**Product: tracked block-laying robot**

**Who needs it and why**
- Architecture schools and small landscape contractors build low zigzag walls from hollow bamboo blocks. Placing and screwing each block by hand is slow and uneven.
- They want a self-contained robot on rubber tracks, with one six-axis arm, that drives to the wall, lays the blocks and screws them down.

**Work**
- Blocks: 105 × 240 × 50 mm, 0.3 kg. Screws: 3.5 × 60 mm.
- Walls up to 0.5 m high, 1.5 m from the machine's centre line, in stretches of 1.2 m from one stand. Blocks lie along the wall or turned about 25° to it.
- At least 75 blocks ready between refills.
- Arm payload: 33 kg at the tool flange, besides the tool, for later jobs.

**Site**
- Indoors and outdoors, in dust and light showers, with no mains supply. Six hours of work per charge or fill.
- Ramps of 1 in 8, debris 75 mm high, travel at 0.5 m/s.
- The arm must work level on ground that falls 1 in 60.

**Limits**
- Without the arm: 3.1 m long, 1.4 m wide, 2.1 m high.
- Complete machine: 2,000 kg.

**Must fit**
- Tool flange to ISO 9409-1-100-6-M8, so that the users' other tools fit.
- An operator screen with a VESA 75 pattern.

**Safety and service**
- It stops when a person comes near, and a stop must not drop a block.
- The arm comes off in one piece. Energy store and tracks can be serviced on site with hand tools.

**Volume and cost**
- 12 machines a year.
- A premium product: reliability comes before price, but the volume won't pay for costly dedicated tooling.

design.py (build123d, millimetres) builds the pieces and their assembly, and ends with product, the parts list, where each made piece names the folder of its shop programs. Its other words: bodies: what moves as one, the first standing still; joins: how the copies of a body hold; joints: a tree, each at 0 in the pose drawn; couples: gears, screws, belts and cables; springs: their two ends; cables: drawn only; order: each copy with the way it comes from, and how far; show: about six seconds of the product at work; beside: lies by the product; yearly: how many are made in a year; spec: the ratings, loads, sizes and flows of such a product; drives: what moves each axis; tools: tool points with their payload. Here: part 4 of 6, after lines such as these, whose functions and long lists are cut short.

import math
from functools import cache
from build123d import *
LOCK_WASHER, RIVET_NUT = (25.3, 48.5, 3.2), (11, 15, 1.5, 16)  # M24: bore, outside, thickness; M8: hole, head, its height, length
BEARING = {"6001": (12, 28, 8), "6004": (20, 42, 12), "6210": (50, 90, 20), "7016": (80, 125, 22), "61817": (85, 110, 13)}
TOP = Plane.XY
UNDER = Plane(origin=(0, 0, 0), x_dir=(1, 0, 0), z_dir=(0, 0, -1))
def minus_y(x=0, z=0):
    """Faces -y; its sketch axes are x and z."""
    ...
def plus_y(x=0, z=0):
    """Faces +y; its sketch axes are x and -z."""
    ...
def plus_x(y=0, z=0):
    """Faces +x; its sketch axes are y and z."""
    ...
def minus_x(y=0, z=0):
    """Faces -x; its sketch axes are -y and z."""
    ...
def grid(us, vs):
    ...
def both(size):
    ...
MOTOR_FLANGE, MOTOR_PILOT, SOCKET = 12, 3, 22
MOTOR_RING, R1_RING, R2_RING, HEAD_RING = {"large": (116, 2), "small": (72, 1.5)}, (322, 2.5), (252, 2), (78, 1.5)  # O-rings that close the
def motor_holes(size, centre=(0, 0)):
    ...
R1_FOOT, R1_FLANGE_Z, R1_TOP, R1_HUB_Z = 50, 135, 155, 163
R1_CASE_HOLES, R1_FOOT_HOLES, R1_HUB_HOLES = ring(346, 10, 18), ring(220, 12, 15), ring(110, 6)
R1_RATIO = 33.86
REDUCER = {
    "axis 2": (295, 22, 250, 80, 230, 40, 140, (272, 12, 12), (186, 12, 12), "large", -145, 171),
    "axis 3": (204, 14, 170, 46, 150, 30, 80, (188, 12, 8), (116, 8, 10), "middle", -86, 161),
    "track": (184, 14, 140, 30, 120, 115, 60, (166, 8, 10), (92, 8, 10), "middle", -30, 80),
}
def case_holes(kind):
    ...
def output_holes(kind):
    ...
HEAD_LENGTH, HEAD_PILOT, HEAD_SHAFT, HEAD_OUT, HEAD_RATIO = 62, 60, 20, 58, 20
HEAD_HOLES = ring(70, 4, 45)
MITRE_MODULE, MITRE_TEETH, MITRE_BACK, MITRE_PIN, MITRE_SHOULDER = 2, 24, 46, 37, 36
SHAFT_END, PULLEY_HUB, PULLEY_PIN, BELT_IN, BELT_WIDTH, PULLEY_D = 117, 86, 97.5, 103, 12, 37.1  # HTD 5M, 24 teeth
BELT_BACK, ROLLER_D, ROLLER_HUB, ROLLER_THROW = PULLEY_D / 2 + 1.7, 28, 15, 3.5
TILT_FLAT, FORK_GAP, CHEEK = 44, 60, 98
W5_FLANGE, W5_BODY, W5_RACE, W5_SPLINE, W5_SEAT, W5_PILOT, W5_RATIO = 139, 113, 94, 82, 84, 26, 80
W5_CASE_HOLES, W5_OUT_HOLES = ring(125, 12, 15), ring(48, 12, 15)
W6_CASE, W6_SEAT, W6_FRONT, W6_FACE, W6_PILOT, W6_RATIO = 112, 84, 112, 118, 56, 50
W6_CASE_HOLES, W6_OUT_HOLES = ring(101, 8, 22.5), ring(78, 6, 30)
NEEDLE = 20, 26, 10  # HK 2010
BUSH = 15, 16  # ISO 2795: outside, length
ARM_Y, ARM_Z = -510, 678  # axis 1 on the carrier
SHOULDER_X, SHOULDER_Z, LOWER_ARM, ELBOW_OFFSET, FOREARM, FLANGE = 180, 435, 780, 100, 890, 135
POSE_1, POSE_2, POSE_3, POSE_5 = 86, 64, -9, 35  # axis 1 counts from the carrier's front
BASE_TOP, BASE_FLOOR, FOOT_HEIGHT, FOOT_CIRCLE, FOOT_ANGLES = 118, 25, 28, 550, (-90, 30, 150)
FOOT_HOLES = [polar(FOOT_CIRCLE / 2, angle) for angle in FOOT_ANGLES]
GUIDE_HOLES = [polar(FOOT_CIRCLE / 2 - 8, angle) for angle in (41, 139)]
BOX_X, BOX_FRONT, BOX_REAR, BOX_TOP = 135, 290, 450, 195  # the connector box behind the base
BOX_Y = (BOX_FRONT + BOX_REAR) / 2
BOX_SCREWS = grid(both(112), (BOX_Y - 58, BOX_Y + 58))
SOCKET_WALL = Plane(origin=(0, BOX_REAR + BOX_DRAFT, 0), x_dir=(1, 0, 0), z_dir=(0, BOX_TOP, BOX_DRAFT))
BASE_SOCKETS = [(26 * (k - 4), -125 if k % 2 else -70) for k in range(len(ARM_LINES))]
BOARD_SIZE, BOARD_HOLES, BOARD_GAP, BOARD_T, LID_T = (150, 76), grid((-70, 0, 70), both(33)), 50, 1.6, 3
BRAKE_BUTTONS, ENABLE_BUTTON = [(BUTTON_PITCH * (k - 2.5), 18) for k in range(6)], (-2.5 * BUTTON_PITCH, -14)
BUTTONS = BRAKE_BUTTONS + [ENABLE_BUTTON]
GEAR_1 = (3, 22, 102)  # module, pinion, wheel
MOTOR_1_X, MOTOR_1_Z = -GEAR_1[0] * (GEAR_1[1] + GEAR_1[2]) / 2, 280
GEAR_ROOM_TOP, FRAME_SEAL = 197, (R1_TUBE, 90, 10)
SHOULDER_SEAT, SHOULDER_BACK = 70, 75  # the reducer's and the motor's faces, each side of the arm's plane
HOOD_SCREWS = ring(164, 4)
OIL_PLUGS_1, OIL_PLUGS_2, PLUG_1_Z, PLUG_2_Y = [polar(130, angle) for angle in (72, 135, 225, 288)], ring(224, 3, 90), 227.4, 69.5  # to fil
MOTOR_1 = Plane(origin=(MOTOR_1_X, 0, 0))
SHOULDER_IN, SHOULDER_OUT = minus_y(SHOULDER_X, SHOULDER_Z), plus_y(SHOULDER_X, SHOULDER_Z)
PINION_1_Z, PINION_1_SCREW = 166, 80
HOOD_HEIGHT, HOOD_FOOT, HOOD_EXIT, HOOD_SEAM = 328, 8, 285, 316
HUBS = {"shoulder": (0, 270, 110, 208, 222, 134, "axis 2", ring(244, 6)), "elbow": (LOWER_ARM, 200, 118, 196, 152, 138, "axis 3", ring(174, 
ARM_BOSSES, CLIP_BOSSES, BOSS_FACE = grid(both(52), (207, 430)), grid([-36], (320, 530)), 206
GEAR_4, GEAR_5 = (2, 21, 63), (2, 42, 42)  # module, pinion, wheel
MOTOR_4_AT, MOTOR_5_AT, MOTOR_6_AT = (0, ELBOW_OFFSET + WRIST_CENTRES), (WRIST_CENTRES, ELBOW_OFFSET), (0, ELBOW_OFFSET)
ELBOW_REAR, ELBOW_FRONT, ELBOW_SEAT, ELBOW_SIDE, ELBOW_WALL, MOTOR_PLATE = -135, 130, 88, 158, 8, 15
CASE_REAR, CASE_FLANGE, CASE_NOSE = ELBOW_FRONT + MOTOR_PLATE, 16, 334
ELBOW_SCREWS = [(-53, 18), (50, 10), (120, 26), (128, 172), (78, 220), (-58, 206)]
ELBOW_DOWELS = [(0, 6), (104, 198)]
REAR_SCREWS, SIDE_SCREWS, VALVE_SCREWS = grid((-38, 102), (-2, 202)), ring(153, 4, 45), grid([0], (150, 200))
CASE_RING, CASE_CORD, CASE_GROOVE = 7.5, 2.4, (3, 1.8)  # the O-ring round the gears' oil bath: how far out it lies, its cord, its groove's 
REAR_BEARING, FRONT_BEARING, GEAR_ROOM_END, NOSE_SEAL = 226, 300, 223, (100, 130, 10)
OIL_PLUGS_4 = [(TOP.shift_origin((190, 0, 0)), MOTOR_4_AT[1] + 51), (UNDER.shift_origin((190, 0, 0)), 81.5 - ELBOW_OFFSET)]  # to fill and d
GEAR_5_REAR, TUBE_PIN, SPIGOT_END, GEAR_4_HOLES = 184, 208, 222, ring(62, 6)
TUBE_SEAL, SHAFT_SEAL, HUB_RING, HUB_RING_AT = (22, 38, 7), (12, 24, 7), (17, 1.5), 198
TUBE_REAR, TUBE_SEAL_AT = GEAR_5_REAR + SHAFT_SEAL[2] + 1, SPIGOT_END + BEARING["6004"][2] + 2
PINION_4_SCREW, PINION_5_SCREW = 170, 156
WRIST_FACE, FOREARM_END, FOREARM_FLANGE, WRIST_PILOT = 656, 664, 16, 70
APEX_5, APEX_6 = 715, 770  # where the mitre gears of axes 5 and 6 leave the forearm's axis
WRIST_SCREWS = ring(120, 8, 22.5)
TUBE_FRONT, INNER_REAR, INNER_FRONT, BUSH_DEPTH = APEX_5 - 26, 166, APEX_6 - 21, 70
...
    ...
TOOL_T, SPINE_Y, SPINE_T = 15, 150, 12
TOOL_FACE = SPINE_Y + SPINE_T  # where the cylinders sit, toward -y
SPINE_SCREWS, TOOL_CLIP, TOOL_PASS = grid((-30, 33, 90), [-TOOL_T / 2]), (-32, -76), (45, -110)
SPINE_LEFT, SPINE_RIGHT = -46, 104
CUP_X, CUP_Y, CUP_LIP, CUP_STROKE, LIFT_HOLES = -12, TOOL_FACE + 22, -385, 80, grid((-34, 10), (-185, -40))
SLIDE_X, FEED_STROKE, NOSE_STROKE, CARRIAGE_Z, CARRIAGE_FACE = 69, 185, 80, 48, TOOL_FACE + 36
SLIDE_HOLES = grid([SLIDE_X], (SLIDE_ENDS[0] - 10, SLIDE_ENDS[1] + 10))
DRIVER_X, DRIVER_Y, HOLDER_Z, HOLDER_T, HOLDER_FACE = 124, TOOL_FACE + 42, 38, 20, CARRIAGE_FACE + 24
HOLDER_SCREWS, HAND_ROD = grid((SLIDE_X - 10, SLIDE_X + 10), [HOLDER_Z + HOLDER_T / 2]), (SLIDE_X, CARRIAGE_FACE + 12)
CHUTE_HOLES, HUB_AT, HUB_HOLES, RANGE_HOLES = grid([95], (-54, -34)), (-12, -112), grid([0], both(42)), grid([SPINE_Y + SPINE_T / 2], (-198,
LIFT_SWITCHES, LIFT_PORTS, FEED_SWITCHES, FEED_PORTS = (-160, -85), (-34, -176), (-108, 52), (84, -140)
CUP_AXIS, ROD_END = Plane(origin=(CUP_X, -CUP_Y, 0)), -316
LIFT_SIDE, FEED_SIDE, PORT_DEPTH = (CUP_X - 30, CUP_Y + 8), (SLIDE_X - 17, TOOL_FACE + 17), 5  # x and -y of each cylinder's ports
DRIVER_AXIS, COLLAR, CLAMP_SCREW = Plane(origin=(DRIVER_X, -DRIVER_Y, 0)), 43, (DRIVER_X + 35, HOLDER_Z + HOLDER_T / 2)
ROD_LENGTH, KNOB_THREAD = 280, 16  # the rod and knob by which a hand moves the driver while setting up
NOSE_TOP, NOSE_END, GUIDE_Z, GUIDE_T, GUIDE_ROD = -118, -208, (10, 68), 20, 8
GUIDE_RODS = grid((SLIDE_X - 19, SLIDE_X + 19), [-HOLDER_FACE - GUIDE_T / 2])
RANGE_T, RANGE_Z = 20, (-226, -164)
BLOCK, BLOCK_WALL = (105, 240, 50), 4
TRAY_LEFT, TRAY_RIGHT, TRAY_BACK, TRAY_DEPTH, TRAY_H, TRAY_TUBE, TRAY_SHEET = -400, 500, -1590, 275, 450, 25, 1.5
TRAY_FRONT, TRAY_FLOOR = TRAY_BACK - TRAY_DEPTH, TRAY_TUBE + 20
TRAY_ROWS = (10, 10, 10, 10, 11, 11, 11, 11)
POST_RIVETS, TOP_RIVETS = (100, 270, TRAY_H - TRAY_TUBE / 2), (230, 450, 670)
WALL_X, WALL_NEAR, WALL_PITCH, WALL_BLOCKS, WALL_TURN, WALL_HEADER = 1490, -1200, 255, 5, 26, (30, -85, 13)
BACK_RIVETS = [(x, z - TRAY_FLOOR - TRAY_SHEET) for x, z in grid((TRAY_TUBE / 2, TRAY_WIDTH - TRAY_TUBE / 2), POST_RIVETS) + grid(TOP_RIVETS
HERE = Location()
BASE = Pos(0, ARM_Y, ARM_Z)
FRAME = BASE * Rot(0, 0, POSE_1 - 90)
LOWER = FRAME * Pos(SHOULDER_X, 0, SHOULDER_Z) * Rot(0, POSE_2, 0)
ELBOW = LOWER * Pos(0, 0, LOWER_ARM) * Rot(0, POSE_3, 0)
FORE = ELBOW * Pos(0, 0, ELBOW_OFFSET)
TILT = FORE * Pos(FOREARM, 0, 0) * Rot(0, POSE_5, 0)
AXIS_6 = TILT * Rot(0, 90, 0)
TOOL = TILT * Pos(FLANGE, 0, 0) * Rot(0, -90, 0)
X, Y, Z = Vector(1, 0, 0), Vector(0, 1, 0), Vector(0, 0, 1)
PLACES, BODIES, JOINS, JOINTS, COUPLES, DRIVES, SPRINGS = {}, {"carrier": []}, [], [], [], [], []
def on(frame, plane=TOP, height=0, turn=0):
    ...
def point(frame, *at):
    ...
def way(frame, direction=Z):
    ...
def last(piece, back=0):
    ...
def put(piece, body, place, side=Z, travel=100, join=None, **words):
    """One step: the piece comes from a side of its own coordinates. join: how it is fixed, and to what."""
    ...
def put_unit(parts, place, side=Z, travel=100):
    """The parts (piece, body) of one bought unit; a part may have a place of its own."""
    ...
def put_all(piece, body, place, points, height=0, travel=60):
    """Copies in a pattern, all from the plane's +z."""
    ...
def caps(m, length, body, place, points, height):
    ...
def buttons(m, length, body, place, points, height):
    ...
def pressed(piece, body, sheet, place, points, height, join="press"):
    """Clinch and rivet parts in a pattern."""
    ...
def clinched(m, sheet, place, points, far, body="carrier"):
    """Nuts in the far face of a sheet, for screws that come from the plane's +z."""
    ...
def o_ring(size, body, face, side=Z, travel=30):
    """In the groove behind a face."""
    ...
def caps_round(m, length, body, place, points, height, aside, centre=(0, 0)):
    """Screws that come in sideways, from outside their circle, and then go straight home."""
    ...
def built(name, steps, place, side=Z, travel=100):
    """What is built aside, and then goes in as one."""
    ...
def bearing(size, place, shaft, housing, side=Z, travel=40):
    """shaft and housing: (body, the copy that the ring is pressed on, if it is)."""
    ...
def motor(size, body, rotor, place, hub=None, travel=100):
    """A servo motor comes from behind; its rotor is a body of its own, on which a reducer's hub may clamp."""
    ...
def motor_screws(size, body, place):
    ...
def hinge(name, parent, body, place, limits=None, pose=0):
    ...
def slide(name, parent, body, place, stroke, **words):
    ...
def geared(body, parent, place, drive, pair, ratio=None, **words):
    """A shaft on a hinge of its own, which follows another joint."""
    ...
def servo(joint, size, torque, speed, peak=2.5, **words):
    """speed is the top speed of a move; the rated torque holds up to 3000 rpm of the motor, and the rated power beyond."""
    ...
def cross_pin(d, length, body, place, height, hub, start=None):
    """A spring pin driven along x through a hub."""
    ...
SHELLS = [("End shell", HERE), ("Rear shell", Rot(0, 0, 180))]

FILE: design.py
def welded_hull():
    steps = put("Hull floor", "carrier", Pos(0, 0, HULL_BOTTOM))
    sides = ("Hull side-1", "Hull side-2")
    for x, side in ((HULL_X - HULL_T, Z), (-HULL_X, -Z)):
        steps += put("Hull side", "carrier", on(HERE, plus_x(), x), side, join=("weld", "Hull floor-1"))
    for x, side, hull in ((HULL_X - HULL_T - TRACK_BEAM_T, -Z, sides[0]), (HULL_T - HULL_X, Z, sides[1])):
        steps += put("Track beam", "carrier", on(HERE, plus_x(), x), side, join=("weld", hull, "Hull floor-1"))
    for y in (PLATE_FRONT + 30, PLATE_REAR - 20):
        steps += put("Bulkhead", "carrier", on(HERE, minus_y(), -y), Y, 260, ("weld", *sides))
    for end in (HERE, Rot(0, 0, 180)):
        steps += put("End wall", "carrier", on(end, minus_y(), END_WALL_Y), join=("weld", *sides))
    for end in (Rot(0, 0, 180), HERE):
        steps += put("Belly plate", "carrier", end, -Z, join=("weld", *sides))
    for y, end in zip(BATTERY_YS[::2], (-1, 1)):
        steps += put("Battery rail", "carrier", Pos(0, y + end * BATTERY_PITCH / 2, FLOOR_TOP) * Rot(0, 0, 90 * end), join=("weld", "Hull floor-1"))
        for k, side in enumerate((1, -1)):
            place = Pos(side * (HULL_X - HULL_T - TRACK_BEAM_T), y, FLOOR_TOP + 5.5) * Rot(0, 0, 90 + 90 * side)
            steps += put("Battery rail", "carrier", place, X, 50, ("weld", f"Track beam-{k + 1}"))
    for side, hull in zip((1, -1), sides):
        steps += put("Tension lug", "carrier", Plane(origin=(side * HULL_X, LUG_Y - 20, END_WHEEL_Z), x_dir=(side, 0, 0), z_dir=Y).location, X, join=("weld", hull))
    steps += put("Arm plate", "carrier", BASE, join=("weld", *sides))
    for y in BEAM_YS:
        steps += put("Cross beam", "carrier", Pos(0, y, HULL_TOP + BEAM / 2), join=("weld", *sides))
    for turn in (0, 180):
        steps += put("Outrigger", "carrier", Pos(0, OUTRIGGER_Y, HULL_TOP + BEAM / 2) * Rot(0, 0, turn), join=("weld", "Arm plate-1"))
        steps += put("Side rail", "carrier", Rot(0, 0, turn) * Pos(RAIL_X, 0, RAIL_Z) * Rot(0, 0, 90), -Y, join=("weld", last("Outrigger"), *(f"Cross beam-{k}" for k in range(2, 6))))
    for k, (piece, end) in enumerate(SHELLS):
        shell = put(piece, "carrier", end, join=("weld", f"End wall-{k + 1}", f"Cross beam-{1 + 5 * k}"))
        front, inside = on(end, minus_y(), HALF_LENGTH), -SKIN - SHELL_T
        shell += clinched(5, last(piece), front, shell_nuts(SCANNER_XS[k]), inside)
        shell += clinched(6, last(piece), front, grid(both(DOCK_X), DOCK_SCREWS), inside) if k == 0 else []
        for s in both(1):
            shell += clinched(5, last(piece), on(end, flank(s)), [(s * u, v) for u, v in PANEL_SCREWS[1] + APRON_SCREWS[1]], inside)
        steps += built(f"end shell {k + 1}", shell, end, -Y, 420)
    for k in (3, 5):
        steps += pressed("Rivet nut", "carrier", f"Cross beam-{k + 1}", HERE, deck_screws([k], both(PLINTH_BOLT)), ARM_Z)
    ways = [(on(HERE, facing(*HULL_GLAND), HULL_X - HULL_T), hull) for facing, hull in zip((plus_x, minus_x), sides)]
    ways += [(on(end, plus_y(x, WALL_GLAND[1]), -END_WALL_Y - HULL_T), f"End wall-{k + 1}") for k, end in enumerate((HERE, Rot(0, 0, 180))) for x in both(WALL_GLAND[0])]
    for place, wall in ways:
        steps += put(f"Grommet {GLAND_HOLE}x{HULL_T}", "carrier", place, travel=20, join=("snap", wall))
    level = Pos(*LEVEL_AT, FLOOR_TOP)
    steps += put("Inclinometer", "carrier", level) + buttons(6, 10, "carrier", level, LEVEL_HOLES, 4)
    return steps + buttons(6, 8, "carrier", HERE, [HULL_EARTH], FLOOR_TOP)


def jacks():
    steps = []
    for k, (end, x) in enumerate((end, x) for end in (HERE, Rot(0, 0, 180)) for x in both(JACK_X)):
        name, place = f"jack {k + 1}", end * Pos(x, -JACK_Y, 0)
        unit = put_unit([("Jack case", "carrier"), ("Jack ram", name)], place) + put("Jack foot", name, place * Pos(0, 0, JACK_FOOT_Z), -Z)
        steps += built(name, unit + caps(12, 40, name, on(place, UNDER), [(0, 0)], -JACK_FOOT_Z - 14), place, -Z, 600)
        steps += caps(10, 25, "carrier", on(end, plus_y(x)), [(u, -z) for u, z in JACK_HOLES], -END_WALL_Y)
        slide(name, "carrier", name, place * Pos(0, 0, 300), JACK_STROKE)
        DRIVES.append({"joint": name, "by": [last("Jack case"), last("Jack ram")], "rated": 10000, "peak": 15000, "speed": 10, "brake": True})
    return steps


def running_gear(side, facing):
    """Drive, wheels and belt of one track; facing gives a plane that looks outward."""
    sprocket, rotor, drive = f"{side} sprocket", f"{side} track rotor", on(HERE, facing(END_WHEEL_Y, END_WHEEL_Z), HULL_X)
    high, motor_z, ratio = (REDUCER["track"][k] for k in (5, 10, 11))
    seat_at = drive * Pos(0, 0, motor_z)
    unit = put_unit([("Wheel drive case", "carrier"), ("Wheel drive output", sprocket), ("Wheel drive input", rotor)], drive)
    steps = built(f"{side} drive", unit + motor("middle", "carrier", rotor, seat_at, last("Wheel drive input")) + motor_screws("middle", "carrier", seat_at), drive, travel=300)
    steps += caps(10, 25, "carrier", drive, case_holes("track"), REDUCER["track"][1])
    outward = round(facing().z_dir.X)
    steps += put("Inner drum", sprocket, drive * Pos(0, 0, high), travel=120) + put("Sprocket", sprocket, on(drive, TOP, high + DRUM_WEB, 90 - 90 * outward))
    steps += put("Sprocket drum", sprocket, drive * Pos(0, 0, high + DRUM_WEB + SPROCKET_T)) + caps(10, 80, sprocket, drive, output_holes("track"), high + DRUM_WEB + SPROCKET_T + 34)
    hinge(f"{side} track", "carrier", sprocket, on(HERE, plus_x(END_WHEEL_Y, END_WHEEL_Z), outward * TRACK_X))
    geared(rotor, "carrier", on(HERE, plus_x(END_WHEEL_Y, END_WHEEL_Z), outward * (HULL_X + motor_z)), f"{side} track", (last("Wheel drive input"), last("Wheel drive output")), ratio, unit=True)
    servo(f"{side} track", "middle", 460, 310)
    for k, (y, z) in enumerate([(y, WHEEL_Z) for y in WHEEL_YS] + [(-END_WHEEL_Y, END_WHEEL_Z)]):
        wheel, place = f"{side} wheel {k + 1}", on(HERE, facing(y, z), TRACK_X)
        inside = on(place, UNDER, HULL_T + TRACK_BEAM_T - HULL_FACE)
        axle, rim = ("Axle", "Road wheel") if z == WHEEL_Z else ("Idler axle", "Idler wheel")
        steps += put(axle, "carrier", place)
        from_above = [way(inside, Z * 100), [0, sum(BEAM_YS[3:5]) / 2 - y, 0], [0, 0, DECK]]
        if axle == "Axle":
            steps += put("Lock washer", "carrier", inside, path=from_above) + put("Nut M24", "carrier", inside * Pos(0, 0, LOCK_WASHER[2]), path=from_above)
        else:
            steps += put("Idler clamp", "carrier", inside, path=from_above) + caps(12, 65, "carrier", place, IDLER_HOLES, COLLAR_FACE - IDLER_SINK)
        hub = put(rim, wheel, place) + put("Bearing spacer", "carrier", place, travel=180)
        for face in (TOP, UNDER):
            hub += bearing("6210", on(place, face, WHEEL_SEAT), ("carrier", last(axle)), (wheel, last(rim)), travel=50)
        steps += built(wheel, hub, place, travel=220) + put("Wheel nut", "carrier", place * Pos(0, 0, BEARING_OUT), travel=40)
        steps += put("Hub cap", wheel, place, travel=40, join=("press", last(rim)))
        geared(wheel, "carrier", on(HERE, plus_x(y, z), outward * TRACK_X), f"{side} track", (last(rim), last("Sprocket drum")), belt=f"Track-{len(PLACES['Sprocket'])}")
    screw = on(HERE, plus_y(outward * (HULL_X + 15), END_WHEEL_Z))
    steps += put("Thin nut M12", "carrier", screw * Pos(0, 0, LUG_Y), travel=20) + put("Hex bolt M12x90", "carrier", screw * Pos(0, 0, 90 + IDLER_FLANGE / 2 - END_WHEEL_Y), path=[[0, 95, 0], [0, 0, 150], [outward * 400, 0, 0]])
    return steps + put("Track", "carrier", on(HERE, plus_x(), outward * TRACK_X), in_place="wound")


def batteries():
    """Each module goes down through the bay, the outer ones slide on between their rails, and each is screwed to the floor. For a change, the arm's plugs are drawn and laid aside."""
    steps = []
    for y in (*BATTERY_YS[::2], BAY_Y):
        place = Pos(0, y, FLOOR_TOP)
        steps += put("Battery module", "carrier", place, path=[[0, BAY_Y - y, 0]] * (y != BAY_Y) + [[0, 0, 620]]) + caps(6, 12, "carrier", place, battery_screws(y), 5)
    return steps


def panel_control(piece, place, thick):
    """A 22 mm control in a panel whose outer face is at z = 0."""
    return put(piece, "carrier", place) + put("Ring nut", "carrier", on(place, UNDER, thick), travel=50)


def covers():
    steps = []
    for end in (HERE, Rot(0, 0, 180)):
        for piece, (front, flanks) in (("End panel", PANEL_SCREWS), ("Apron", APRON_SCREWS)):
            steps += put(piece, "carrier", end, -Y, 420) + buttons(5, 8, "carrier", on(end, minus_y()), front, HALF_LENGTH)
            for s in both(1):
                steps += buttons(5, 8, "carrier", on(end, flank(s)), [(s * u, v) for u, v in flanks], 0)
        steps += panel_control("Stop button", on(end, minus_y(*END_STOP), HALF_LENGTH), SKIN + SHELL_T) + buttons(5, 8, "carrier", on(end, minus_y()), BAND_SCREWS, HALF_LENGTH - SKIN)
    for facing in (plus_x(), minus_x()):
        place = on(HERE, facing, SKIRT_X - SKIN)
        steps += put("Skirt", "carrier", place) + put("Skirt lock", "carrier", place * Pos(0, RAIL_Z, SKIN), travel=20) + buttons(5, 8, "carrier", place, grid(RAIL_SCREWS, [RAIL_Z]), SKIN)
        steps += put("Rub strip", "carrier", place * Pos(0, STRIP_Z, SKIN), join=("glue", last("Skirt")))
    decks = (("Right front deck", 1, FRONT_DECK_SCREWS + BAY_DECK_SCREWS), ("Left front deck", -1, FRONT_DECK_SCREWS), ("Bay deck", -1, BAY_DECK_SCREWS),
             ("Right rear deck", 1, REAR_DECK_SCREWS), ("Left rear deck", -1, REAR_DECK_SCREWS))
    for piece, side, screws in decks:
        deck = put(piece, "carrier", HERE)
        if piece == "Left front deck":
            deck = built("feeder deck", deck + clinched(5, "Left front deck-1", HERE, FEEDER_SPOTS, ARM_Z), HERE)
        steps += deck + buttons(5, 8, "carrier", HERE, [(side * x, y) for x, y in screws], DECK)
    glands = Pos(0, BEAM_YS[1], ARM_Z)
    return steps + put("Deck gland plate", "carrier", glands) + buttons(5, 12, "carrier", glands, DECK_GLAND_SCREWS, GLAND_T)


def front_fittings():
    steps, front = [], on(HERE, minus_y())
    for x in both(DOCK_X):
        post = Plane(origin=(x, -HALF_LENGTH - DOCK / 2, 0), x_dir=Z, z_dir=-Y).location
        fork = put("Dock post", "carrier", post)
        fork += put("Dock arm", "carrier", Pos(x, -HALF_LENGTH - DOCK, DOCK_BOTTOM + DOCK / 2) * Rot(0, 0, -90), X, join=("weld", last("Dock post")))
        steps += built(f"dock {last('Dock post')[-1]}", fork, post, travel=20) + put_all("Cap screw M6x12", "carrier", front, grid([x], DOCK_SCREWS), HALF_LENGTH + DOCK_WALL, 45)
    for shell, end, x in [(shell, end * Pos(x, 0, 0), x) for (shell, end), xs in zip(SHELLS, SCANNER_XS) for x in xs]:
        place = end * Pos(0, SCANNER_Y, SCANNER_Z) * Rot(0, 0, math.copysign(SCANNER_TURN, x) if x else 0)
        steps += put("Scanner bracket", "carrier", end, -Y) + buttons(5, 8, "carrier", on(end, minus_y()), SCANNER_SCREWS, HALF_LENGTH - SKIN + 3)
        steps += put("Grommet 16x3", "carrier", on(end, minus_y(*SCANNER_LEAD[0]), HALF_LENGTH - SKIN - SHELL_T), travel=20, join=("snap", f"{shell}-1"))
        steps += put("Laser scanner", "carrier", place) + buttons(4, 10, "carrier", on(place, UNDER), SCANNER_HOLES, 3)
    steps += put("Grommet 32x2", "carrier", Pos(*DECK_GLAND, ARM_Z), travel=20, join=("snap", "Left front deck-1"))
    box = Pos(*FEEDER_BOX_AT, DECK + FEEDER_FOOT)
    floor = put("Feeder tray", "carrier", box) + clinched(4, "Feeder tray-1", box, FEEDER_HOLES, 0)
    for facing in (plus_x(), minus_x()):
        floor += clinched(4, "Feeder tray-1", on(box, facing), FEEDER_SIDE_SCREWS, FEEDER_BOX - 3.5)
    steps += put_all("Feeder foot", "carrier", box, FEEDER_FEET, -FEEDER_FOOT) + built("feeder tray", floor, box) + buttons(5, 20, "carrier", box, FEEDER_FEET, 2)
    steps += put("Screw feeder", "carrier", box * Pos(0, 0, 2), travel=120) + buttons(4, 8, "carrier", box, FEEDER_HOLES, 6)
    top = box * Pos(0, 0, FEEDER_TOP)
    window = put("Feeder window", "carrier", top, join=("rests", "Feeder hood-1")) + put("Window plug", "carrier", top * Pos(0, 0, -WINDOW_T), -Z, 20, ("glue", "Feeder window-1"))
    hood = put("Feeder hood", "carrier", box) + clinched(4, "Feeder hood-1", on(box, minus_y()), FEEDER_FRONT_SCREW, FEEDER_BOX - 1.5) + buttons(4, 6, "carrier", on(box, minus_y()), FEEDER_FRONT_SCREW, FEEDER_BOX)
    steps += built("feeder hood", hood, box, travel=200) + built("feeder window", window, top, travel=20)
    return steps + [step for facing in (plus_x(), minus_x()) for step in buttons(4, 8, "carrier", on(box, facing), FEEDER_SIDE_SCREWS, FEEDER_BOX)]


def fan(place, wall=CAB_T):
    return put("Fan", "carrier", place, travel=40) + buttons(4, 10 if wall == CAB_T else 16, "carrier", on(place, UNDER), FAN_HOLES, wall)


def filter_fan(place, wall=CAB_T):
    return put("Fan filter", "carrier", place, travel=20) + fan(place * Pos(0, 0, FILTER_T), wall + FILTER_T)


def rain_hooded(piece, at, screws):
    """at: on the wall's outer face, at the height of the hood's roof."""
    return put(piece, "carrier", at, -Y) + buttons(4, 6, "carrier", on(at, minus_y()), screws, CAB_T)


def vent_hood(sheet, at):
    """With the nuts for its screws."""
    return clinched(4, sheet, on(at, minus_y()), VENT_HOOD_SCREWS, -CAB_T) + rain_hooded("Vent hood", at, VENT_HOOD_SCREWS)


def front_case(piece, z, height, contents, bolt):
    place, hatch = Pos(0, CAB_FRONT, z), on(Pos(0, CAB_FRONT, z), minus_x(HATCH_Y))
    case = put(piece, "carrier", place) + put("Case floor", "carrier", place, -Z, join=("weld", f"{piece}-1"))
    case += pressed("Clinch stud M5x12", "carrier", last("Case floor"), place, CASE_STUDS, 0) + put("Nut M5", "carrier", place * Pos(*CASE_EARTH, SHELF_T), travel=20)
    if piece == "Air cabinet":
        case += clinched(4, "Air cabinet-1", hatch, HATCH_SCREWS, CAB_HALF - CAB_T)
        panel = place * Pos(-CAB_HALF, HATCH_Y, 0) * Rot(0, 0, -90)
        cover = put("Service panel", "carrier", panel) + filter_fan(on(panel, plus_y(*PANEL_FAN))) + vent_hood("Service panel-1", panel * Pos(PANEL_HOOD[0], -CAB_T, PANEL_HOOD[1]))
        case += built("service panel", cover, panel, -Y, 50) + buttons(4, 6, "carrier", hatch, HATCH_SCREWS, CAB_HALF + CAB_T)
    if piece == "Drive case":
        hatch = on(place, minus_x(DRIVE_HATCH_Y))
        case += clinched(4, "Drive case-1", hatch, DRIVE_HATCH_SCREWS, CAB_HALF - CAB_T) + put("Drive hatch", "carrier", hatch * Pos(0, 0, CAB_HALF), travel=20)
        case += buttons(4, 6, "carrier", hatch, DRIVE_HATCH_SCREWS, CAB_HALF + CAB_T) + put("Fan plate", "carrier", on(place, minus_y(), -2 * CAB_T), -Z, 20)
        case += [step for at in DRIVE_FANS for step in filter_fan(on(place, plus_y(*at), 2 * CAB_T), 2 * CAB_T)]
    hood = place * Pos(0, 0, height - RAIN_EDGE)
    if piece != "Air cabinet":
        case += clinched(4, f"{piece}-1", on(hood, minus_y()), FRONT_HOOD_SCREWS, -CAB_T)
    steps = built(piece.lower(), case, place) + caps(6, bolt, "carrier", place, STACK_HOLES, SHELF_T)
    for at in COMPUTER_FANS * (piece == "Computer case"):
        steps += filter_fan(on(place, plus_y(*at), CAB_T))
    for x, unit in zip(both(BAY_X), contents):
        bay = place * Pos(x, 0, SHELF_T)
        steps += put(unit, "carrier", bay, travel=height) + put_all("Nut M5", "carrier", bay, BAY_HOLES, BAY_T, 20)
    lid = put("Case lid", "carrier", place * Pos(0, 0, height)) + clinched(6, last("Case lid"), place, STACK_HOLES, height - SHELF_T)
    sides = [(on(place, facing), [(s * y, height - 16) for y in LID_SCREWS]) for s, facing in ((1, plus_x()), (-1, minus_x()))]
    lid += [step for side in sides for step in clinched(5, last("Case lid"), *side, CAB_HALF - CAB_T - SHELF_T)]
    steps += built(f"{piece.lower()} lid", lid, place) + [step for side in sides for step in buttons(5, 8, "carrier", *side, CAB_HALF)]
    return steps + (rain_hooded("Front hood", hood, FRONT_HOOD_SCREWS) if piece != "Air cabinet" else [])


def cabinets():
    middle, rails = Pos(0, CAB_Y, DECK), []
    for k in range(4):
        neighbours = [step["put"][0] for j, step in enumerate(rails) if (k - j) % 2]
        rails += put("Plinth side" if k % 2 else "Plinth rail", "carrier", middle * Rot(0, 0, 90 * k) * Pos(0, STACK_X, PLINTH_H / 2), Y, join=("weld", *neighbours))
    steps = built("plinth", rails, middle) + put_all("Cap screw M8x25", "carrier", middle, grid(both(PLINTH_BOLT), both(STACK_X)), PLINTH_WALL, PLINTH_H + 30)
    steps += front_case("Air cabinet", CAB_Z, AIR_H, ("Compressor", "Air receiver"), 12)
    steps += front_case("Drive case", DRIVE_Z, DRIVE_H, ("Axis drive unit", "Axis drive unit"), 12)
    steps += put("Case cover", "carrier", Pos(0, CAB_FRONT, DRIVE_Z + DRIVE_H))
    steps += put_all("Riser", "carrier", Pos(0, CAB_FRONT, COMPUTER_Z - RISER / 2), [(0, CAB_HALF - y - 25) for y in STACK_YS])
    steps += put_all("Riser sleeve", "carrier", Pos(0, CAB_FRONT, COMPUTER_Z - RISER), STACK_HOLES)
    steps += front_case("Computer case", COMPUTER_Z, COMPUTER_H, ("Arm computer", "Site computer"), 65)
    rear = Pos(0, CAB_SPLIT, CAB_Z)
    weld = ("weld", "Rear cabinet-1")
    carcass = put("Rear cabinet", "carrier", rear) + clinched(4, "Rear cabinet-1", on(rear, plus_y()), [(x, -z) for x, z in DOOR_SCREWS], REAR_DEPTH - CAB_T - 2)
    plate = put("Mounting plate", "carrier", rear * Pos(0, PANEL_Y, 0), join=weld) + clinched(5, "Mounting plate-1", on(rear, plus_y()), [(x, -z) for x, z in PLATE_NUTS], PANEL_Y)
    for _, z in INVERTER_NUTS[:2]:
        plate += put("Inverter rail", "carrier", rear * Pos(0, PANEL_Y - INVERTER_RAIL / 2, z), -Y, join=(*weld, "Mounting plate-1"))
    plate += pressed("Rivet nut", "carrier", "Mounting plate-1", on(rear, plus_y()), [(x, -z) for x, z in INVERTER_NUTS], PANEL_Y + 3)
    carcass += built("mounting plate", plate, rear, travel=REAR_H)
    roof, glands, top = rear * Pos(0, 0, REAR_H), Pos(0, FLOOR_GLAND_Y, CAB_Z + SHELF_T), Pos(0, CAB_FRONT, CAB_Z + REAR_H)
    carcass += built("rear floor", put("Rear floor", "carrier", rear, join=weld) + clinched(5, "Rear floor-1", glands, FLOOR_GLAND_SCREWS, -SHELF_T), rear, -Z)
    carcass += built("rear roof", put("Rear roof", "carrier", roof, join=weld) + clinched(6, "Rear roof-1", roof, ROOF_SCREWS, -SHELF_T), roof)
    steps += built("rear cabinet", carcass, rear) + put("Floor gland plate", "carrier", glands, path=[[0, 0, 40], [0, REAR_DEPTH, 0]]) + buttons(5, 12, "carrier", glands, FLOOR_GLAND_SCREWS, GLAND_T)
    steps += put("Top cover", "carrier", top) + buttons(6, 10, "carrier", top, STACK_HOLES, CAB_T) + buttons(6, 10, "carrier", roof, ROOF_SCREWS, CAB_T)
    for x, y in REAR_STACK_HOLES:
        steps += put("Cap screw M6x12", "carrier", rear * Pos(x, y, SHELF_T), path=[[0, 0, 40], [-x / 2, 0, 0], [0, REAR_DEPTH, 0]])
    for name, (spots, *_) in SWITCHGEAR.items():
        for x, z in spots:
            place = on(rear, plus_y(x, z), PANEL_Y + 3)
            if name == "Inverter":
                place *= Pos(0, 0, RIVET_NUT[2])
                steps += put(name, "carrier", place, travel=400) + caps(8, 25, "carrier", place, INVERTER_HOLES, INVERTER_FLANGE[1])
            else:
                steps += put(name, "carrier", place, travel=400) + buttons(5, 8, "carrier", place, ear_holes(name), 3)
    screen = on(rear, plus_y(SCREEN_X, SCREEN_Z), SCREEN_Y)
    steps += put("Screen bracket", "carrier", rear, X) + buttons(6, 16, "carrier", on(rear, plus_x()), SCREEN_BOLTS, CAB_HALF + 4)
    for y, z in SCREEN_BOLTS:
        steps += put("Lock nut M6", "carrier", on(rear, minus_x(y, z), 2 - CAB_HALF), path=[[-80, 0, 0], [0, REAR_DEPTH, 0]])
    steps += put("Grommet 16x2", "carrier", on(rear, plus_x(*SCREEN_LEAD), CAB_HALF - 2), travel=20, join=("snap", "Rear cabinet-1"))
    steps += put("Operator screen", "carrier", screen) + buttons(4, 10, "carrier", on(screen, UNDER), SCREEN_HOLES, 4)
    door = put("Rear door", "carrier", rear * Pos(0, REAR_DEPTH, 0))
    for piece, at in (("Stop button", STOP_AT), ("Main switch", SWITCH_AT), ("Charging socket", CHARGE_AT), ("Aerial", AERIAL_AT)):
        door += panel_control(piece, on(rear, plus_y(*at), REAR_DEPTH), CAB_T)
    inside = on(rear, minus_y(), CAB_T - REAR_DEPTH)
    door += [step for at in DOOR_FANS for step in fan(inside * Pos(*at))]
    door += [step for x, z in DOOR_HOODS for step in vent_hood("Rear door-1", rear * Pos(x, REAR_DEPTH, z) * Rot(0, 0, 180))]
    door += pressed("Clinch stud M5x12", "carrier", "Rear door-1", inside, [DOOR_EARTH], -CAB_T) + put("Nut M5", "carrier", inside * Pos(*DOOR_EARTH), travel=20)
    steps += built("door", door, rear, Y) + buttons(4, 8, "carrier", on(rear, plus_y()), [(x, -z) for x, z in DOOR_SCREWS], REAR_DEPTH)
    place = on(rear, plus_y(*PENDANT_AT), REAR_DEPTH)
    pendant = put("Radio pendant", "carrier", place)
    for at in PENDANT_MAGNETS:
        pendant += put("Magnet {}x{}".format(*MAGNET), "carrier", place * Pos(*at), -Z, 20, ("glue", "Radio pendant-1"))
        JOINS.append([*pendant[-1]["put"], "Rear door-1", "magnet"])
    return steps + built("pendant", pendant, place)


def hooded(body, place):
    return put("Motor hood", body, place, travel=HOOD_HEIGHT) + caps(5, 16, body, place, HOOD_SCREWS, HOOD_FOOT)


def axis_1():
    steps = put("Turning frame", "frame", FRAME)
    steps += put_all("Set screw M10x12", "frame", FRAME, OIL_PLUGS_1, PLUG_1_Z, 20) + put_all("Set screw M10x12", "frame", on(FRAME, SHOULDER_OUT), OIL_PLUGS_2, PLUG_2_Y, 20)
    steps += put("Frame seal", "frame", FRAME * Pos(0, 0, GEAR_ROOM_TOP), -Z, 60, ("press", "Turning frame-1"))
    unit = put_unit([("Reducer 1 carrier", "carrier", BASE), ("Reducer 1 case", "frame"), ("Reducer 1 input", "centre gear")], FRAME)
    unit += put("Centre gear", "centre gear", FRAME * Pos(0, 0, R1_HUB_Z)) + caps(8, 25, "centre gear", FRAME, R1_HUB_HOLES, R1_HUB_Z + 12)
    unit += o_ring(R1_RING, "frame", FRAME * Pos(0, 0, R1_TOP), travel=70)
    steps += built("reducer 1", unit, FRAME, -Z) + caps(12, 40, "frame", on(FRAME, UNDER), R1_CASE_HOLES, -R1_FLANGE_Z)
    steps += put("Base", "carrier", BASE, -Z, 160) + caps(12, 45, "carrier", on(BASE, UNDER), R1_FOOT_HOLES, -BASE_FLOOR)
    seat_at, pinion = on(FRAME, MOTOR_1, MOTOR_1_Z), on(FRAME, MOTOR_1, PINION_1_Z)
    unit = motor("large", "frame", "rotor 1", on(seat_at, UNDER)) + o_ring(MOTOR_RING["large"], "frame", on(seat_at, UNDER), travel=70) + put("Axis 1 pinion", "rotor 1", pinion, -Z)
    unit += put("Set screw M6x12", "rotor 1", on(pinion, minus_x(0, PINION_1_SCREW), 24), travel=20)
    steps += built("motor 1", unit, FRAME, travel=160) + motor_screws("large", "frame", on(seat_at, UNDER)) + hooded("frame", seat_at)
    hinge("axis 1", "carrier", "frame", FRAME * Pos(0, 0, 105), both(180), POSE_1)
    geared("centre gear", "frame", FRAME * Pos(0, 0, 140), "axis 1", ("Reducer 1 input-1", "Reducer 1 carrier-1"), R1_RATIO, unit=True)
    geared("rotor 1", "frame", seat_at, "centre gear", ("Axis 1 pinion-1", "Centre gear-1"), -GEAR_1[2] / GEAR_1[1])
    servo("axis 1", "large", 1850, 175)
    lid = BASE * Pos(0, BOX_Y, BOX_TOP)
    below = on(lid, UNDER)
    steps += put_all("Arm socket", "carrier", on(BASE, SOCKET_WALL), BASE_SOCKETS, travel=30)
    unit = put("Box lid", "carrier", lid) + put_all("Brake button", "carrier", lid, BRAKE_BUTTONS, LID_T, 40) + put_all("Enabling button", "carrier", lid, [ENABLE_BUTTON], LID_T, 40)
    unit += put_all("Button nut", "carrier", below, [(x, -y) for x, y in BUTTONS], travel=40) + put_all("Board spacer", "carrier", below, BOARD_HOLES) + caps(3, 8, "carrier", lid, BOARD_HOLES, LID_T)
    unit += put("Brake board", "carrier", lid * Pos(0, 0, -BOARD_GAP - BOARD_T), -Z) + caps(3, 8, "carrier", below, BOARD_HOLES, BOARD_GAP + BOARD_T)
    return steps + built("box lid", unit, lid, travel=80) + buttons(5, 12, "carrier", BASE, BOX_SCREWS, BOX_TOP + LID_T)


def axis_2():
    drive, output = on(FRAME, SHOULDER_IN, SHOULDER_SEAT), on(LOWER, minus_y(), SHOULDER_SEAT)
    seat_at = on(FRAME, SHOULDER_IN, -SHOULDER_BACK)
    unit = put_unit([("Reducer 2 case", "frame"), ("Reducer 2 output", "lower arm", output), ("Reducer 2 input", "rotor 2")], drive) + o_ring(R2_RING, "frame", on(drive, UNDER), travel=150)
    steps = built("reducer 2", unit, drive, travel=200) + caps(12, 40, "frame", drive, case_holes("axis 2"), REDUCER["axis 2"][1])
    unit = motor("large", "frame", "rotor 2", seat_at, "Reducer 2 input-1") + o_ring(MOTOR_RING["large"], "frame", seat_at, travel=70)
    steps += built("motor 2", unit, seat_at, -Z) + motor_screws("large", "frame", seat_at) + hooded("frame", on(FRAME, SHOULDER_OUT, SHOULDER_BACK, 180))
    steps += put("Lower arm", "lower arm", LOWER, -Y) + put_all("Cap screw M12x45", "lower arm", on(LOWER, minus_y()), output_holes("axis 2"), HUBS["shoulder"][5], 130)
    # The arm's own range; the safety controller watches every axis, and stops the arm short of the deck and the cabinets
    hinge("axis 2", "frame", "lower arm", on(FRAME, SHOULDER_OUT, -SHOULDER_SEAT), (-90, 150), POSE_2)
    geared("rotor 2", "frame", on(FRAME, SHOULDER_OUT, SHOULDER_BACK), "axis 2", ("Reducer 2 input-1", "Reducer 2 output-1"), REDUCER["axis 2"][-1], unit=True)
    servo("axis 2", "large", 2070, 175)
    return steps


def axis_3():
    drive, output = on(ELBOW, minus_y(), ELBOW_SEAT), on(LOWER, minus_y(0, LOWER_ARM), ELBOW_SEAT)
    seat_at = drive * Pos(0, 0, REDUCER["axis 3"][10])
    steps = put("Elbow housing", "elbow", ELBOW)
    steps += put_unit([("Reducer 3 case", "elbow"), ("Reducer 3 output", "lower arm", output), ("Reducer 3 input", "rotor 3")], drive)
    steps += caps(8, 25, "elbow", drive, case_holes("axis 3"), REDUCER["axis 3"][1])
    steps += motor("middle", "elbow", "rotor 3", seat_at, "Reducer 3 input-1", 240) + put_all("Cap screw M8x25", "elbow", on(seat_at, UNDER), motor_holes("middle"), MOTOR_FLANGE, 240)
    hinge("axis 3", "lower arm", "elbow", on(ELBOW, plus_y(), -ELBOW_SEAT), (-180, 75), POSE_3)
    geared("rotor 3", "elbow", on(ELBOW, plus_y()), "axis 3", ("Reducer 3 input-1", "Reducer 3 output-1"), -REDUCER["axis 3"][-1], unit=True)
    servo("axis 3", "middle", 870, 175)
    side = on(ELBOW, plus_y(), ELBOW_SIDE)
    return steps + put("Motor 3 cap", "elbow", side) + caps(5, 16, "elbow", side, SIDE_SCREWS, 6)


ALONG = on(FORE, plus_x())  # z runs along the forearm from axis 3
SHAFT_4, SHAFT_5 = on(ELBOW, plus_x(*MOTOR_4_AT)), on(ELBOW, plus_x(*MOTOR_5_AT))

def wrist_motors():
    plate, head = on(ELBOW, plus_x(), ELBOW_FRONT), SHAFT_4 * Pos(0, 0, ELBOW_FRONT)
    steps = put("Motor plate", "elbow", plate)
    unit = put_unit([("Gearhead case", "elbow"), ("Gearhead output", "pinion 4"), ("Gearhead input", "rotor 4")], head, -Z) + o_ring(HEAD_RING, "elbow", head, travel=70)
    steps += built("gearhead", unit, head, -Z) + caps(6, 25, "elbow", head, HEAD_HOLES, MOTOR_PLATE)
    steps += put("Axis 4 pinion", "pinion 4", SHAFT_4) + put("Set screw M6x8", "pinion 4", on(SHAFT_4, minus_y(0, PINION_4_SCREW), 18), travel=14)
    steps += put("Journal pin", "pinion 4", SHAFT_4 * Pos(0, 0, GEAR_ROOM_END + NEEDLE[2] - 40.5), join=("press", "Axis 4 pinion-1"))
    for rotor, seat_at, torque, speed, words in (("rotor 4", head * Pos(0, 0, -HEAD_LENGTH), 160, 250, {}), ("rotor 5", SHAFT_5 * Pos(0, 0, ELBOW_FRONT), 135, 250, {"with": "axis 4"}),
                                                 ("rotor 6", ALONG * Pos(0, 0, ELBOW_FRONT), 75, 350, {"with": "axis 4", "peak": 2})):
        unit = motor("small", "elbow", rotor, seat_at, None if words else "Gearhead input-1") + o_ring(MOTOR_RING["small"], "elbow", seat_at, travel=50)
        steps += built(f"motor {rotor[-1]}", unit, seat_at, -Z, 240) + motor_screws("small", "elbow", seat_at)
        servo(f"axis {rotor[-1]}", "small", torque, speed, **words)
    steps += put("Axis 5 pinion", "rotor 5", SHAFT_5) + put("Set screw M6x8", "rotor 5", on(SHAFT_5, minus_y(0, PINION_5_SCREW), 16), travel=14)
    steps += put("Shaft coupling", "rotor 6", ALONG * Pos(0, 0, INNER_REAR - 24), join=("clamp", last("Small motor rotor")))
    steps += put("Drive shaft", "rotor 6", ALONG, join=("clamp", "Shaft coupling-1")) + put("Gear case ring", "elbow", plate * Pos(0, 0, MOTOR_PLATE - CASE_GROOVE[1] / 2), travel=620)
    return steps + [step for at in ELBOW_DOWELS for step in put("Pin 6x40", "elbow", plate * Pos(*at, -12), join=("press", "Motor plate-1"))]


def axis_4():
    steps = put("Gear case", "elbow", ELBOW) + put("Needle bearing", "elbow", SHAFT_4 * Pos(0, 0, GEAR_ROOM_END), -Z, join=("press", "Gear case-1"))
    steps += [step for at, height in OIL_PLUGS_4 for step in put("Set screw M10x10", "elbow", on(ELBOW, at, height), travel=20)]
    for x, side in ((REAR_BEARING, -Z), (FRONT_BEARING, Z)):
        steps += bearing("7016", ALONG * Pos(0, 0, x), ("forearm", "Forearm-1"), ("elbow", "Gear case-1"), side, 110)
    steps += put("Nose seal", "elbow", ALONG * Pos(0, 0, CASE_NOSE - NOSE_SEAL[2]), join=("press", "Gear case-1"))
    seats = ("drive tube", "Drive tube-1"), ("forearm", "Forearm-1")
    tube = put("Forearm", "forearm", ALONG) + bearing("6004", ALONG * Pos(0, 0, FOREARM_END - BEARING["6004"][2]), *seats)
    tube += put("Seal sleeve", "forearm", ALONG, -Z, 120, ("press", "Forearm-1"))
    tube += put("Tube seal", "forearm", ALONG * Pos(0, 0, TUBE_SEAL_AT), -Z, 40, ("press", "Forearm-1"))
    steps += built("forearm", tube, ALONG, travel=150)
    steps += put("Axis 4 gear", "forearm", ALONG, -Z) + put_all("Cap screw M8x25", "forearm", on(ALONG, UNDER), GEAR_4_HOLES, -209, 100)
    tube = put("Drive tube", "drive tube", ALONG)
    for depth in (BUSH_DEPTH - 1, BUSH[1]):
        tube += put("Shaft bush", "drive tube", ALONG * Pos(0, 0, TUBE_FRONT - depth), join=("press", "Drive tube-1"))
    tube += bearing("6004", ALONG * Pos(0, 0, SPIGOT_END), *seats, -Z, 60) + put("O-ring {}x{}".format(*HUB_RING), "drive tube", ALONG * Pos(0, 0, HUB_RING_AT), -Z, 20)
    tube += put("Axis 5 gear", "drive tube", ALONG, -Z) + put("Shaft seal", "drive tube", ALONG * Pos(0, 0, GEAR_5_REAR), -Z, 20, ("press", "Axis 5 gear-1"))
    for facing in (plus_x, minus_x):
        tube += put("Pin 4x8", "drive tube", on(ALONG, facing(0, TUBE_PIN), 7.5), travel=20, join=("press", "Axis 5 gear-1"))
    steps += built("drive tube", tube, ALONG, -Z, 560) + put("Tube spacer", "drive tube", ALONG) + put("Tube mitre gear", "drive tube", ALONG * Pos(0, 0, APEX_5))
    for start in (7.5, -15.5):
        steps += cross_pin(4, 8, "drive tube", ALONG, APEX_5 - MITRE_PIN, "Tube mitre gear-1", start)
    steps += built("wrist motors", wrist_motors(), ALONG, -Z, 620)
    steps += put("Mitre gear", "rotor 6", ALONG * Pos(0, 0, APEX_6)) + cross_pin(4, 24, "rotor 6", ALONG, APEX_6 - MITRE_PIN, "Mitre gear-1")
    # The bare arm's range; while the tool's conduit is fitted, the controller holds axis 4 to 45 each way
    hinge("axis 4", "elbow", "forearm", ALONG * Pos(0, 0, FRONT_BEARING), both(400))
    geared("pinion 4", "elbow", SHAFT_4 * Pos(0, 0, ELBOW_FRONT), "axis 4", ("Axis 4 pinion-1", "Axis 4 gear-1"), -GEAR_4[2] / GEAR_4[1])
    geared("rotor 4", "elbow", SHAFT_4 * Pos(0, 0, ELBOW_FRONT - HEAD_LENGTH), "pinion 4", ("Gearhead input-1", "Gearhead output-1"), HEAD_RATIO, unit=True)
    return steps


def mitre_shaft(piece, body, parent, place):
    """A mitre shaft with its bearings and pulley in a cartridge or the trunnion; z of place points outward."""
    inward = on(place, UNDER, 0, 180 / MITRE_TEETH)
    steps = put(piece, parent, place)
    for height, side in ((BEARING_NEAR, -Z), (BEARING_FAR, Z)):
        steps += bearing("6001", place * Pos(0, 0, height), (body, f"Mitre shaft-{len(PLACES.get('Mitre shaft', [])) + 1}"), (parent, last(piece)), side)
    return steps + put("Mitre shaft", body, inward) + put("Pulley", body, inward, -Z) + cross_pin(4, 20, body, inward, -PULLEY_PIN, last("Pulley"))


def wrist():
    steps = put("Wrist housing", "forearm", FORE, X, 130) + caps_round(8, 30, "forearm", on(ALONG, UNDER), WRIST_SCREWS, FOREARM_FLANGE - WRIST_FACE, 260)
    steps += [step for side in (TOP, UNDER) for step in put("Set screw M10x12", "forearm", on(FORE * Pos(*GREASE_PLUG), side, GREASE_PLUG_Z), travel=20)]
    left, right = on(FORE, plus_y(APEX_5)), on(FORE, minus_y(APEX_6))
    for body, place in (("cross shaft 5", left), ("cross shaft 6", right)):
        steps += built(body, mitre_shaft("Cartridge", body, "forearm", place), place) + caps(4, 14, "forearm", place, CARTRIDGE_HOLES, CARTRIDGE_SEAT + 6)
    wave, pivot = on(FORE, plus_y(FOREARM)), on(TILT, minus_y())
    steps += built("tilt housing", put("Tilt housing", "wrist", AXIS_6) + put("Set screw M10x12", "wrist", on(AXIS_6, UNDER, -TILT_PROFILE[0][1]), travel=20), AXIS_6, travel=160)
    unit = put_unit([("Reducer 5 case", "forearm"), ("Reducer 5 output", "wrist", on(TILT, plus_y())), ("Reducer 5 input", "input 5")], wave)
    unit += put("Pulley", "input 5", on(wave, UNDER), -Z) + cross_pin(4, 20, "input 5", wave, PULLEY_PIN, "Pulley-3")
    steps += built("reducer 5", unit, wave) + caps(5, 20, "forearm", wave, W5_CASE_HOLES, W5_SEAT + 10)
    steps += put_all("Cap screw M6x25", "wrist", pivot, W5_OUT_HOLES, -TILT_FLOOR, 170)
    unit = mitre_shaft("Trunnion", "pivot shaft", "wrist", pivot)
    unit += bearing("61817", pivot * Pos(0, 0, SUPPORT_IN), ("wrist", "Trunnion-1"), ("forearm", None), -Z, 60)
    steps += built("trunnion", unit, pivot) + caps(5, 45, "wrist", pivot, TRUNNION_HOLES, TRUNNION_FACE)
    mitre = on(TILT, minus_x())
    unit = put_unit([("Reducer 6 case", "wrist"), ("Reducer 6 output", "tool"), ("Reducer 6 input", "input 6", on(TILT, plus_x()))], AXIS_6)
    unit += put("Mitre gear", "input 6", mitre) + cross_pin(4, 24, "input 6", mitre, -MITRE_PIN, "Mitre gear-2")
    steps += built("reducer 6", unit, AXIS_6) + caps(4, 30, "wrist", AXIS_6, W6_CASE_HOLES, W6_FRONT - 5)
    steps += put("Tool flange", "tool", AXIS_6) + caps(6, 20, "tool", AXIS_6, W6_OUT_HOLES, FLANGE - 7)
    for belt, place, side in (("Axis 5 belt", left, plus_y()), ("Axis 6 belt", right, minus_y())):
        cheek, roller = on(FORE, side, CHEEK), f"{belt.lower()} roller"
        steps += put(belt, "forearm", place * Pos(0, 0, BELT_IN), travel=30)
        steps += put_unit([("Roller hub", "forearm"), ("Tension roller", roller)], cheek * Pos(*ROLLER_AT), travel=30) + buttons(6, 25, "forearm", cheek, ROLLER_SCREW, ROLLER_HUB)
        steps += put("Wrist cover", "forearm", cheek) + caps(4, 16, "forearm", cheek, COVER_SCREWS, COVER_SEAT)
        hinge(roller, "forearm", roller, cheek * Pos(*ROLLER_AT, 10))
    clip = on(FORE, UNDER.shift_origin((APEX_5, 0, 0)), WRIST_BOSS + STAND_OFF, 90)
    steps += put("Stand-off", "forearm", clip * Pos(0, 0, -STAND_OFF), travel=20) + put("Conduit guide", "forearm", clip) + buttons(6, 12, "forearm", clip, [(0, 0)], 5)
    # The bare arm's ranges; while the tool's conduit is fitted, the controller holds axis 5 to -60..70 (-30..70 while axis 6 is below 0) and axis 6 to -95..30
    hinge("axis 5", "forearm", "wrist", wave, (-120, 120), POSE_5)
    geared("input 5", "forearm", wave * Pos(0, 0, W5_SEAT), "axis 5", ("Reducer 5 input-1", "Reducer 5 output-1"), -W5_RATIO, unit=True)
    geared("cross shaft 5", "forearm", left * Pos(0, 0, 60), "input 5", ("Pulley-1", "Pulley-3"), belt="Axis 5 belt-1")
    geared("drive tube", "forearm", ALONG * Pos(0, 0, WRIST_FACE), "cross shaft 5", ("Tube mitre gear-1", "Mitre shaft-1"), 1)
    geared("rotor 5", "elbow", SHAFT_5 * Pos(0, 0, ELBOW_FRONT), "drive tube", ("Axis 5 pinion-1", "Axis 5 gear-1"), -GEAR_5[2] / GEAR_5[1])
    hinge("axis 6", "wrist", "tool", AXIS_6 * Pos(0, 0, 100), both(400))
    geared("input 6", "wrist", AXIS_6 * Pos(0, 0, 70), "axis 6", ("Reducer 6 input-1", "Reducer 6 output-1"), -W6_RATIO, unit=True)
    geared("pivot shaft", "wrist", pivot * Pos(0, 0, 60), "input 6", ("Mitre shaft-3", "Mitre gear-2"), -1)
    geared("cross shaft 6", "forearm", right * Pos(0, 0, 60), "pivot shaft", ("Pulley-2", "Pulley-4"), belt="Axis 6 belt-1")
    geared("rotor 6", "forearm", ALONG * Pos(0, 0, WRIST_FACE), "cross shaft 6", ("Mitre gear-1", "Mitre shaft-2"), 1)
    return steps


def arm():
    steps = axis_1() + axis_2()
    upper = axis_3() + built("upper arm", axis_4() + wrist(), ELBOW, X, 260) + caps_round(8, 45, "elbow", on(ELBOW, plus_x()), ELBOW_SCREWS, CASE_REAR + CASE_FLANGE - 2, 260, MOTOR_6_AT)
    upper += put("Elbow cover", "elbow", on(ELBOW, plus_x(), ELBOW_REAR), -Z) + caps(5, 16, "elbow", on(ELBOW, minus_x()), [(-y, z) for y, z in REAR_SCREWS], 8 - ELBOW_REAR)
    plate = on(ELBOW, minus_y(), VALVE_SEAT)
    upper += put_all("Thick washer", "elbow", plate, VALVE_SCREWS, -THICK_WASHER[2])
    sheet = put("Valve plate", "elbow", plate) + clinched(4, "Valve plate-1", plate, [hole for name in VALVES for hole in valve_holes(name)], 0, "elbow")
    upper += built("valve plate", sheet, plate) + buttons(6, 16, "elbow", plate, VALVE_SCREWS, VALVE_T)
    for name in VALVES:
        upper += put(name, "elbow", plate * Pos(0, 0, VALVE_T)) + buttons(4, 8, "elbow", plate, valve_holes(name), VALVE_T + 4)
    steps += built("elbow", upper, ELBOW, Y, 60) + put_all("Cap screw M10x35", "lower arm", on(LOWER, minus_y(0, LOWER_ARM)), output_holes("axis 3"), HUBS["elbow"][5], 100)
    for hub, (z, _, _, outer, *_, screws) in HUBS.items():
        place = on(LOWER, minus_y(0, z), outer)
        steps += put(f"{hub.title()} cap", "lower arm", place) + buttons(5, 12, "lower arm", place, screws, 5)
    face = on(LOWER, minus_y(), BOSS_FACE)
    return steps + put_all("Conduit clip", "lower arm", face, CLIP_BOSSES) + buttons(6, 12, "lower arm", face, CLIP_BOSSES, 5) + buttons(6, 12, "lower arm", face, ARM_BOSSES, 0)


def cylinder(name, parts, side, ports):
    """An air cylinder gets its holding valve before it goes on the spine."""
    x, y = side
    return built(name, put_unit(parts, TOOL, -Y) + put("Holding valve", "tool", on(TOOL, minus_x(-y, ports[1]), -x), travel=20), TOOL, -Y)


def tool():
    face = on(TOOL, minus_y())
    steps = put("Centring ring", "tool", TOOL * Pos(0, 0, -6), -Z)
    steps += put("Pin 8x20", "tool", AXIS_6 * Pos(*FLANGE_DOWEL[0], FLANGE - 10), join=("press", "Tool flange-1"))
    plate = put("Tool plate", "tool", TOOL)
    clip = TOOL * Pos(*TOOL_CLIP) * Rot(0, 0, -90)
    steps += built("tool plate", plate + put("Conduit clip", "tool", clip) + buttons(6, 12, "tool", clip, [(0, 0)], 5), TOOL, -Z) + caps(8, 30, "tool", on(TOOL, UNDER), FLANGE_HOLES, TOOL_T)
    back, hub = on(TOOL, plus_y()), on(TOOL, plus_y(*HUB_AT), -SPINE_Y)
    spine = put("Tool spine", "tool", on(TOOL, minus_y(), SPINE_Y)) + put("Screw chute", "tool", TOOL, Y) + caps(5, 16, "tool", back, [(x, -z) for x, z in CHUTE_HOLES], 6 - SPINE_Y)
    spine += put("Sensor hub", "tool", hub) + caps(4, 14, "tool", hub, HUB_HOLES, 4) + put("Range sensor", "tool", TOOL, -X) + caps(4, 25, "tool", on(TOOL, minus_x()), RANGE_HOLES, RANGE_T - SPINE_LEFT)
    steps += built("spine", spine, TOOL, -Y) + caps(6, 20, "tool", face, SPINE_SCREWS, TOOL_FACE - 6.5)
    steps += cylinder("lift cylinder", [("Lift cylinder barrel", "tool"), ("Lift cylinder rod", "cup")], LIFT_SIDE, LIFT_PORTS) + caps(5, 55, "tool", face, LIFT_HOLES, CUP_Y + 22)
    steps += put_unit([("Cup stem", "cup"), ("Suction cup", "cup")], on(TOOL, CUP_AXIS), -Z, 30)
    steps += cylinder("feed cylinder", [("Feed cylinder barrel", "tool"), ("Feed cylinder carriage", "carriage")], FEED_SIDE, FEED_PORTS) + caps(5, 20, "tool", face, SLIDE_HOLES, TOOL_FACE + 10)
    nose = put_unit([("Nose guide", "carriage"), ("Screw nose", "nose")], TOOL)
    for x, y in GUIDE_RODS:
        nose += put("Nose spring", "nose", TOOL * Pos(x, y, NOSE_TOP), in_place="wound")
        SPRINGS.append({"copy": last("Nose spring"), "from": ["nose", point(TOOL, x, y, NOSE_TOP)], "to": ["carriage", point(TOOL, x, y, GUIDE_Z[0])]})
    steps += put("Driver holder", "carriage", TOOL, -Y) + built("nose", nose, TOOL, -Y) + caps(5, 50, "carriage", face, HOLDER_SCREWS, HOLDER_FACE + GUIDE_T)
    steps += put_unit([("Screwdriver body", "carriage"), ("Screwdriver spindle", "spindle")], on(TOOL, DRIVER_AXIS), travel=200)
    steps += caps(5, 25, "carriage", face, [CLAMP_SCREW], DRIVER_Y + 14)
    rod = TOOL * Pos(HAND_ROD[0], -HAND_ROD[1], HOLDER_Z)
    steps += put(f"Threaded rod M12x{ROD_LENGTH}", "carriage", rod * Pos(0, 0, ROD_LENGTH), travel=30) + put("Thin nut M12", "carriage", rod * Pos(0, 0, HOLDER_T), travel=ROD_LENGTH)
    steps += put("Rod knob", "carriage", rod * Pos(0, 0, ROD_LENGTH - KNOB_THREAD), travel=30)
    JOINS.append(["Driver holder-1", "Screwdriver body-1", "clamp"])
    slide("cup lift", "tool", "cup", on(on(TOOL, CUP_AXIS, -200), UNDER), CUP_STROKE)
    slide("driver feed", "tool", "carriage", TOOL * Pos(SLIDE_X, -TOOL_FACE - 20, CARRIAGE_Z), FEED_STROKE)
    slide("nose", "carriage", "nose", on(TOOL * Pos(SLIDE_X, GUIDE_RODS[0][1], sum(GUIDE_Z) / 2), UNDER), NOSE_STROKE, after={"driver feed": FEED_STROKE})
    hinge("driver spindle", "carriage", "spindle", on(TOOL, DRIVER_AXIS, 30))
    # At 6 bar the lift pulls with 290 N and pushes with 480
    DRIVES.extend([{"joint": "cup lift", "by": ["Lift cylinder barrel-1", "Lift cylinder rod-1"], "rated": 250, "peak": 290, "speed": 300},
                   {"joint": "driver feed", "by": ["Feed cylinder barrel-1", "Feed cylinder carriage-1"], "rated": 160, "peak": 185, "speed": 200},
                   {"joint": "driver spindle", "by": ["Screwdriver body-1", "Screwdriver spindle-1"], "rated": 3, "peak": 6, "speed": 3600}])
    return steps


def tray():
    half, steps = TRAY_TUBE / 2, []
    left, right, back, front = TRAY_LEFT + half, TRAY_RIGHT - half, TRAY_BACK - half, TRAY_FRONT + half
    for piece, x, y in (("Tray post", left, back), ("Tray post", right, back), ("Tray foot", right, front), ("Tray foot", left, front)):
        steps += put(piece, "carrier", Pos(x, y, 0) * Rot(0, -90, 0))
    posts = [step["put"][0] for step in steps]
    for y, ends in ((back, posts[:2]), (front, posts[2:])):
        steps += put("Tray long rail", "carrier", Pos(left + half, y, TRAY_FLOOR - half), join=("weld", *ends))
    # Between the two end rails, three more carry the floor
    rails = ["Tray long rail-1", "Tray long rail-2"]
    for k, ends in enumerate((posts[::3], rails, rails, rails, posts[1:3])):
        steps += put("Tray short rail", "carrier", Pos(left + k * (right - left) / 4, front + half, TRAY_FLOOR - half) * Rot(0, 0, 90), join=("weld", *ends))
    steps += put("Tray floor", "carrier", Pos(TRAY_LEFT, TRAY_FRONT, TRAY_FLOOR), travel=TRAY_H, join=("weld", *rails, *(last("Tray short rail", k) for k in range(5))))
    steps += put("Tray top rail", "carrier", Pos(left + half, back, TRAY_H - half), join=("weld", *posts[:2]))
    sheet = on(Pos(TRAY_LEFT, back - half, TRAY_FLOOR + TRAY_SHEET), minus_y())
    steps += put("Tray back", "carrier", sheet, join=("weld", "Tray floor-1"))
    count = len(POST_RIVETS)
    for tube, rivets in ((posts[0], BACK_RIVETS[:count]), (posts[1], BACK_RIVETS[count:2 * count]), ("Tray top rail-1", BACK_RIVETS[2 * count:])):
        steps += pressed("Blind rivet", "carrier", tube, sheet, rivets, TRAY_SHEET, "stake")
    width, length, height = BLOCK
    for column, rows in enumerate(TRAY_ROWS[::-1]):
        for row in range(rows):
            place = Pos(right - half - 3 - (column + 0.5) * (width + 0.5), TRAY_FRONT + 3 + length / 2, TRAY_FLOOR + TRAY_SHEET + row * height)
            steps += put("Block", "carrier", place, join=("rests", last("Block") if row else "Tray floor-1"))
    return steps


def wall():
    """Three courses, racked back at the far end."""
    def lay(x, y, course, turn, *below):
        return put("Block", "carrier", Pos(WALL_X + x, WALL_NEAR + y, course * BLOCK[2]) * Rot(0, 0, turn), travel=60, join=("rests", *(step["put"][0] for step in below)))[0]

    x, y, turn = WALL_HEADER
    first = [lay(0, k * WALL_PITCH, 0, WALL_TURN) for k in range(WALL_BLOCKS + 1)]
    second = [lay(x, y, 1, turn - 90, first[0])] + [lay(0, (k + 0.5) * WALL_PITCH, 1, 0, *first[k:k + 2]) for k in range(WALL_BLOCKS)]
    return first + second + [lay(0, k * WALL_PITCH, 2, WALL_TURN, *second[k:k + 2]) for k in range(WALL_BLOCKS)]


ORDER = welded_hull() + jacks() + running_gear("right", plus_x) + running_gear("left", minus_x) + batteries() + covers() + front_fittings() + cabinets()
ORDER += [step for at in GUIDE_HOLES for step in put("Pin 16x50", "carrier", BASE * Pos(*at, -20), join=("press", "Arm plate-1"))]
ORDER += built("arm", arm(), BASE) + caps_round(16, 50, "carrier", BASE, FOOT_HOLES, FOOT_HEIGHT - 2, 700) + put_all("Arm plug", "carrier", on(BASE, SOCKET_WALL), BASE_SOCKETS, travel=120) + tool()
SITE = tray() + wall()
ORDER += SITE
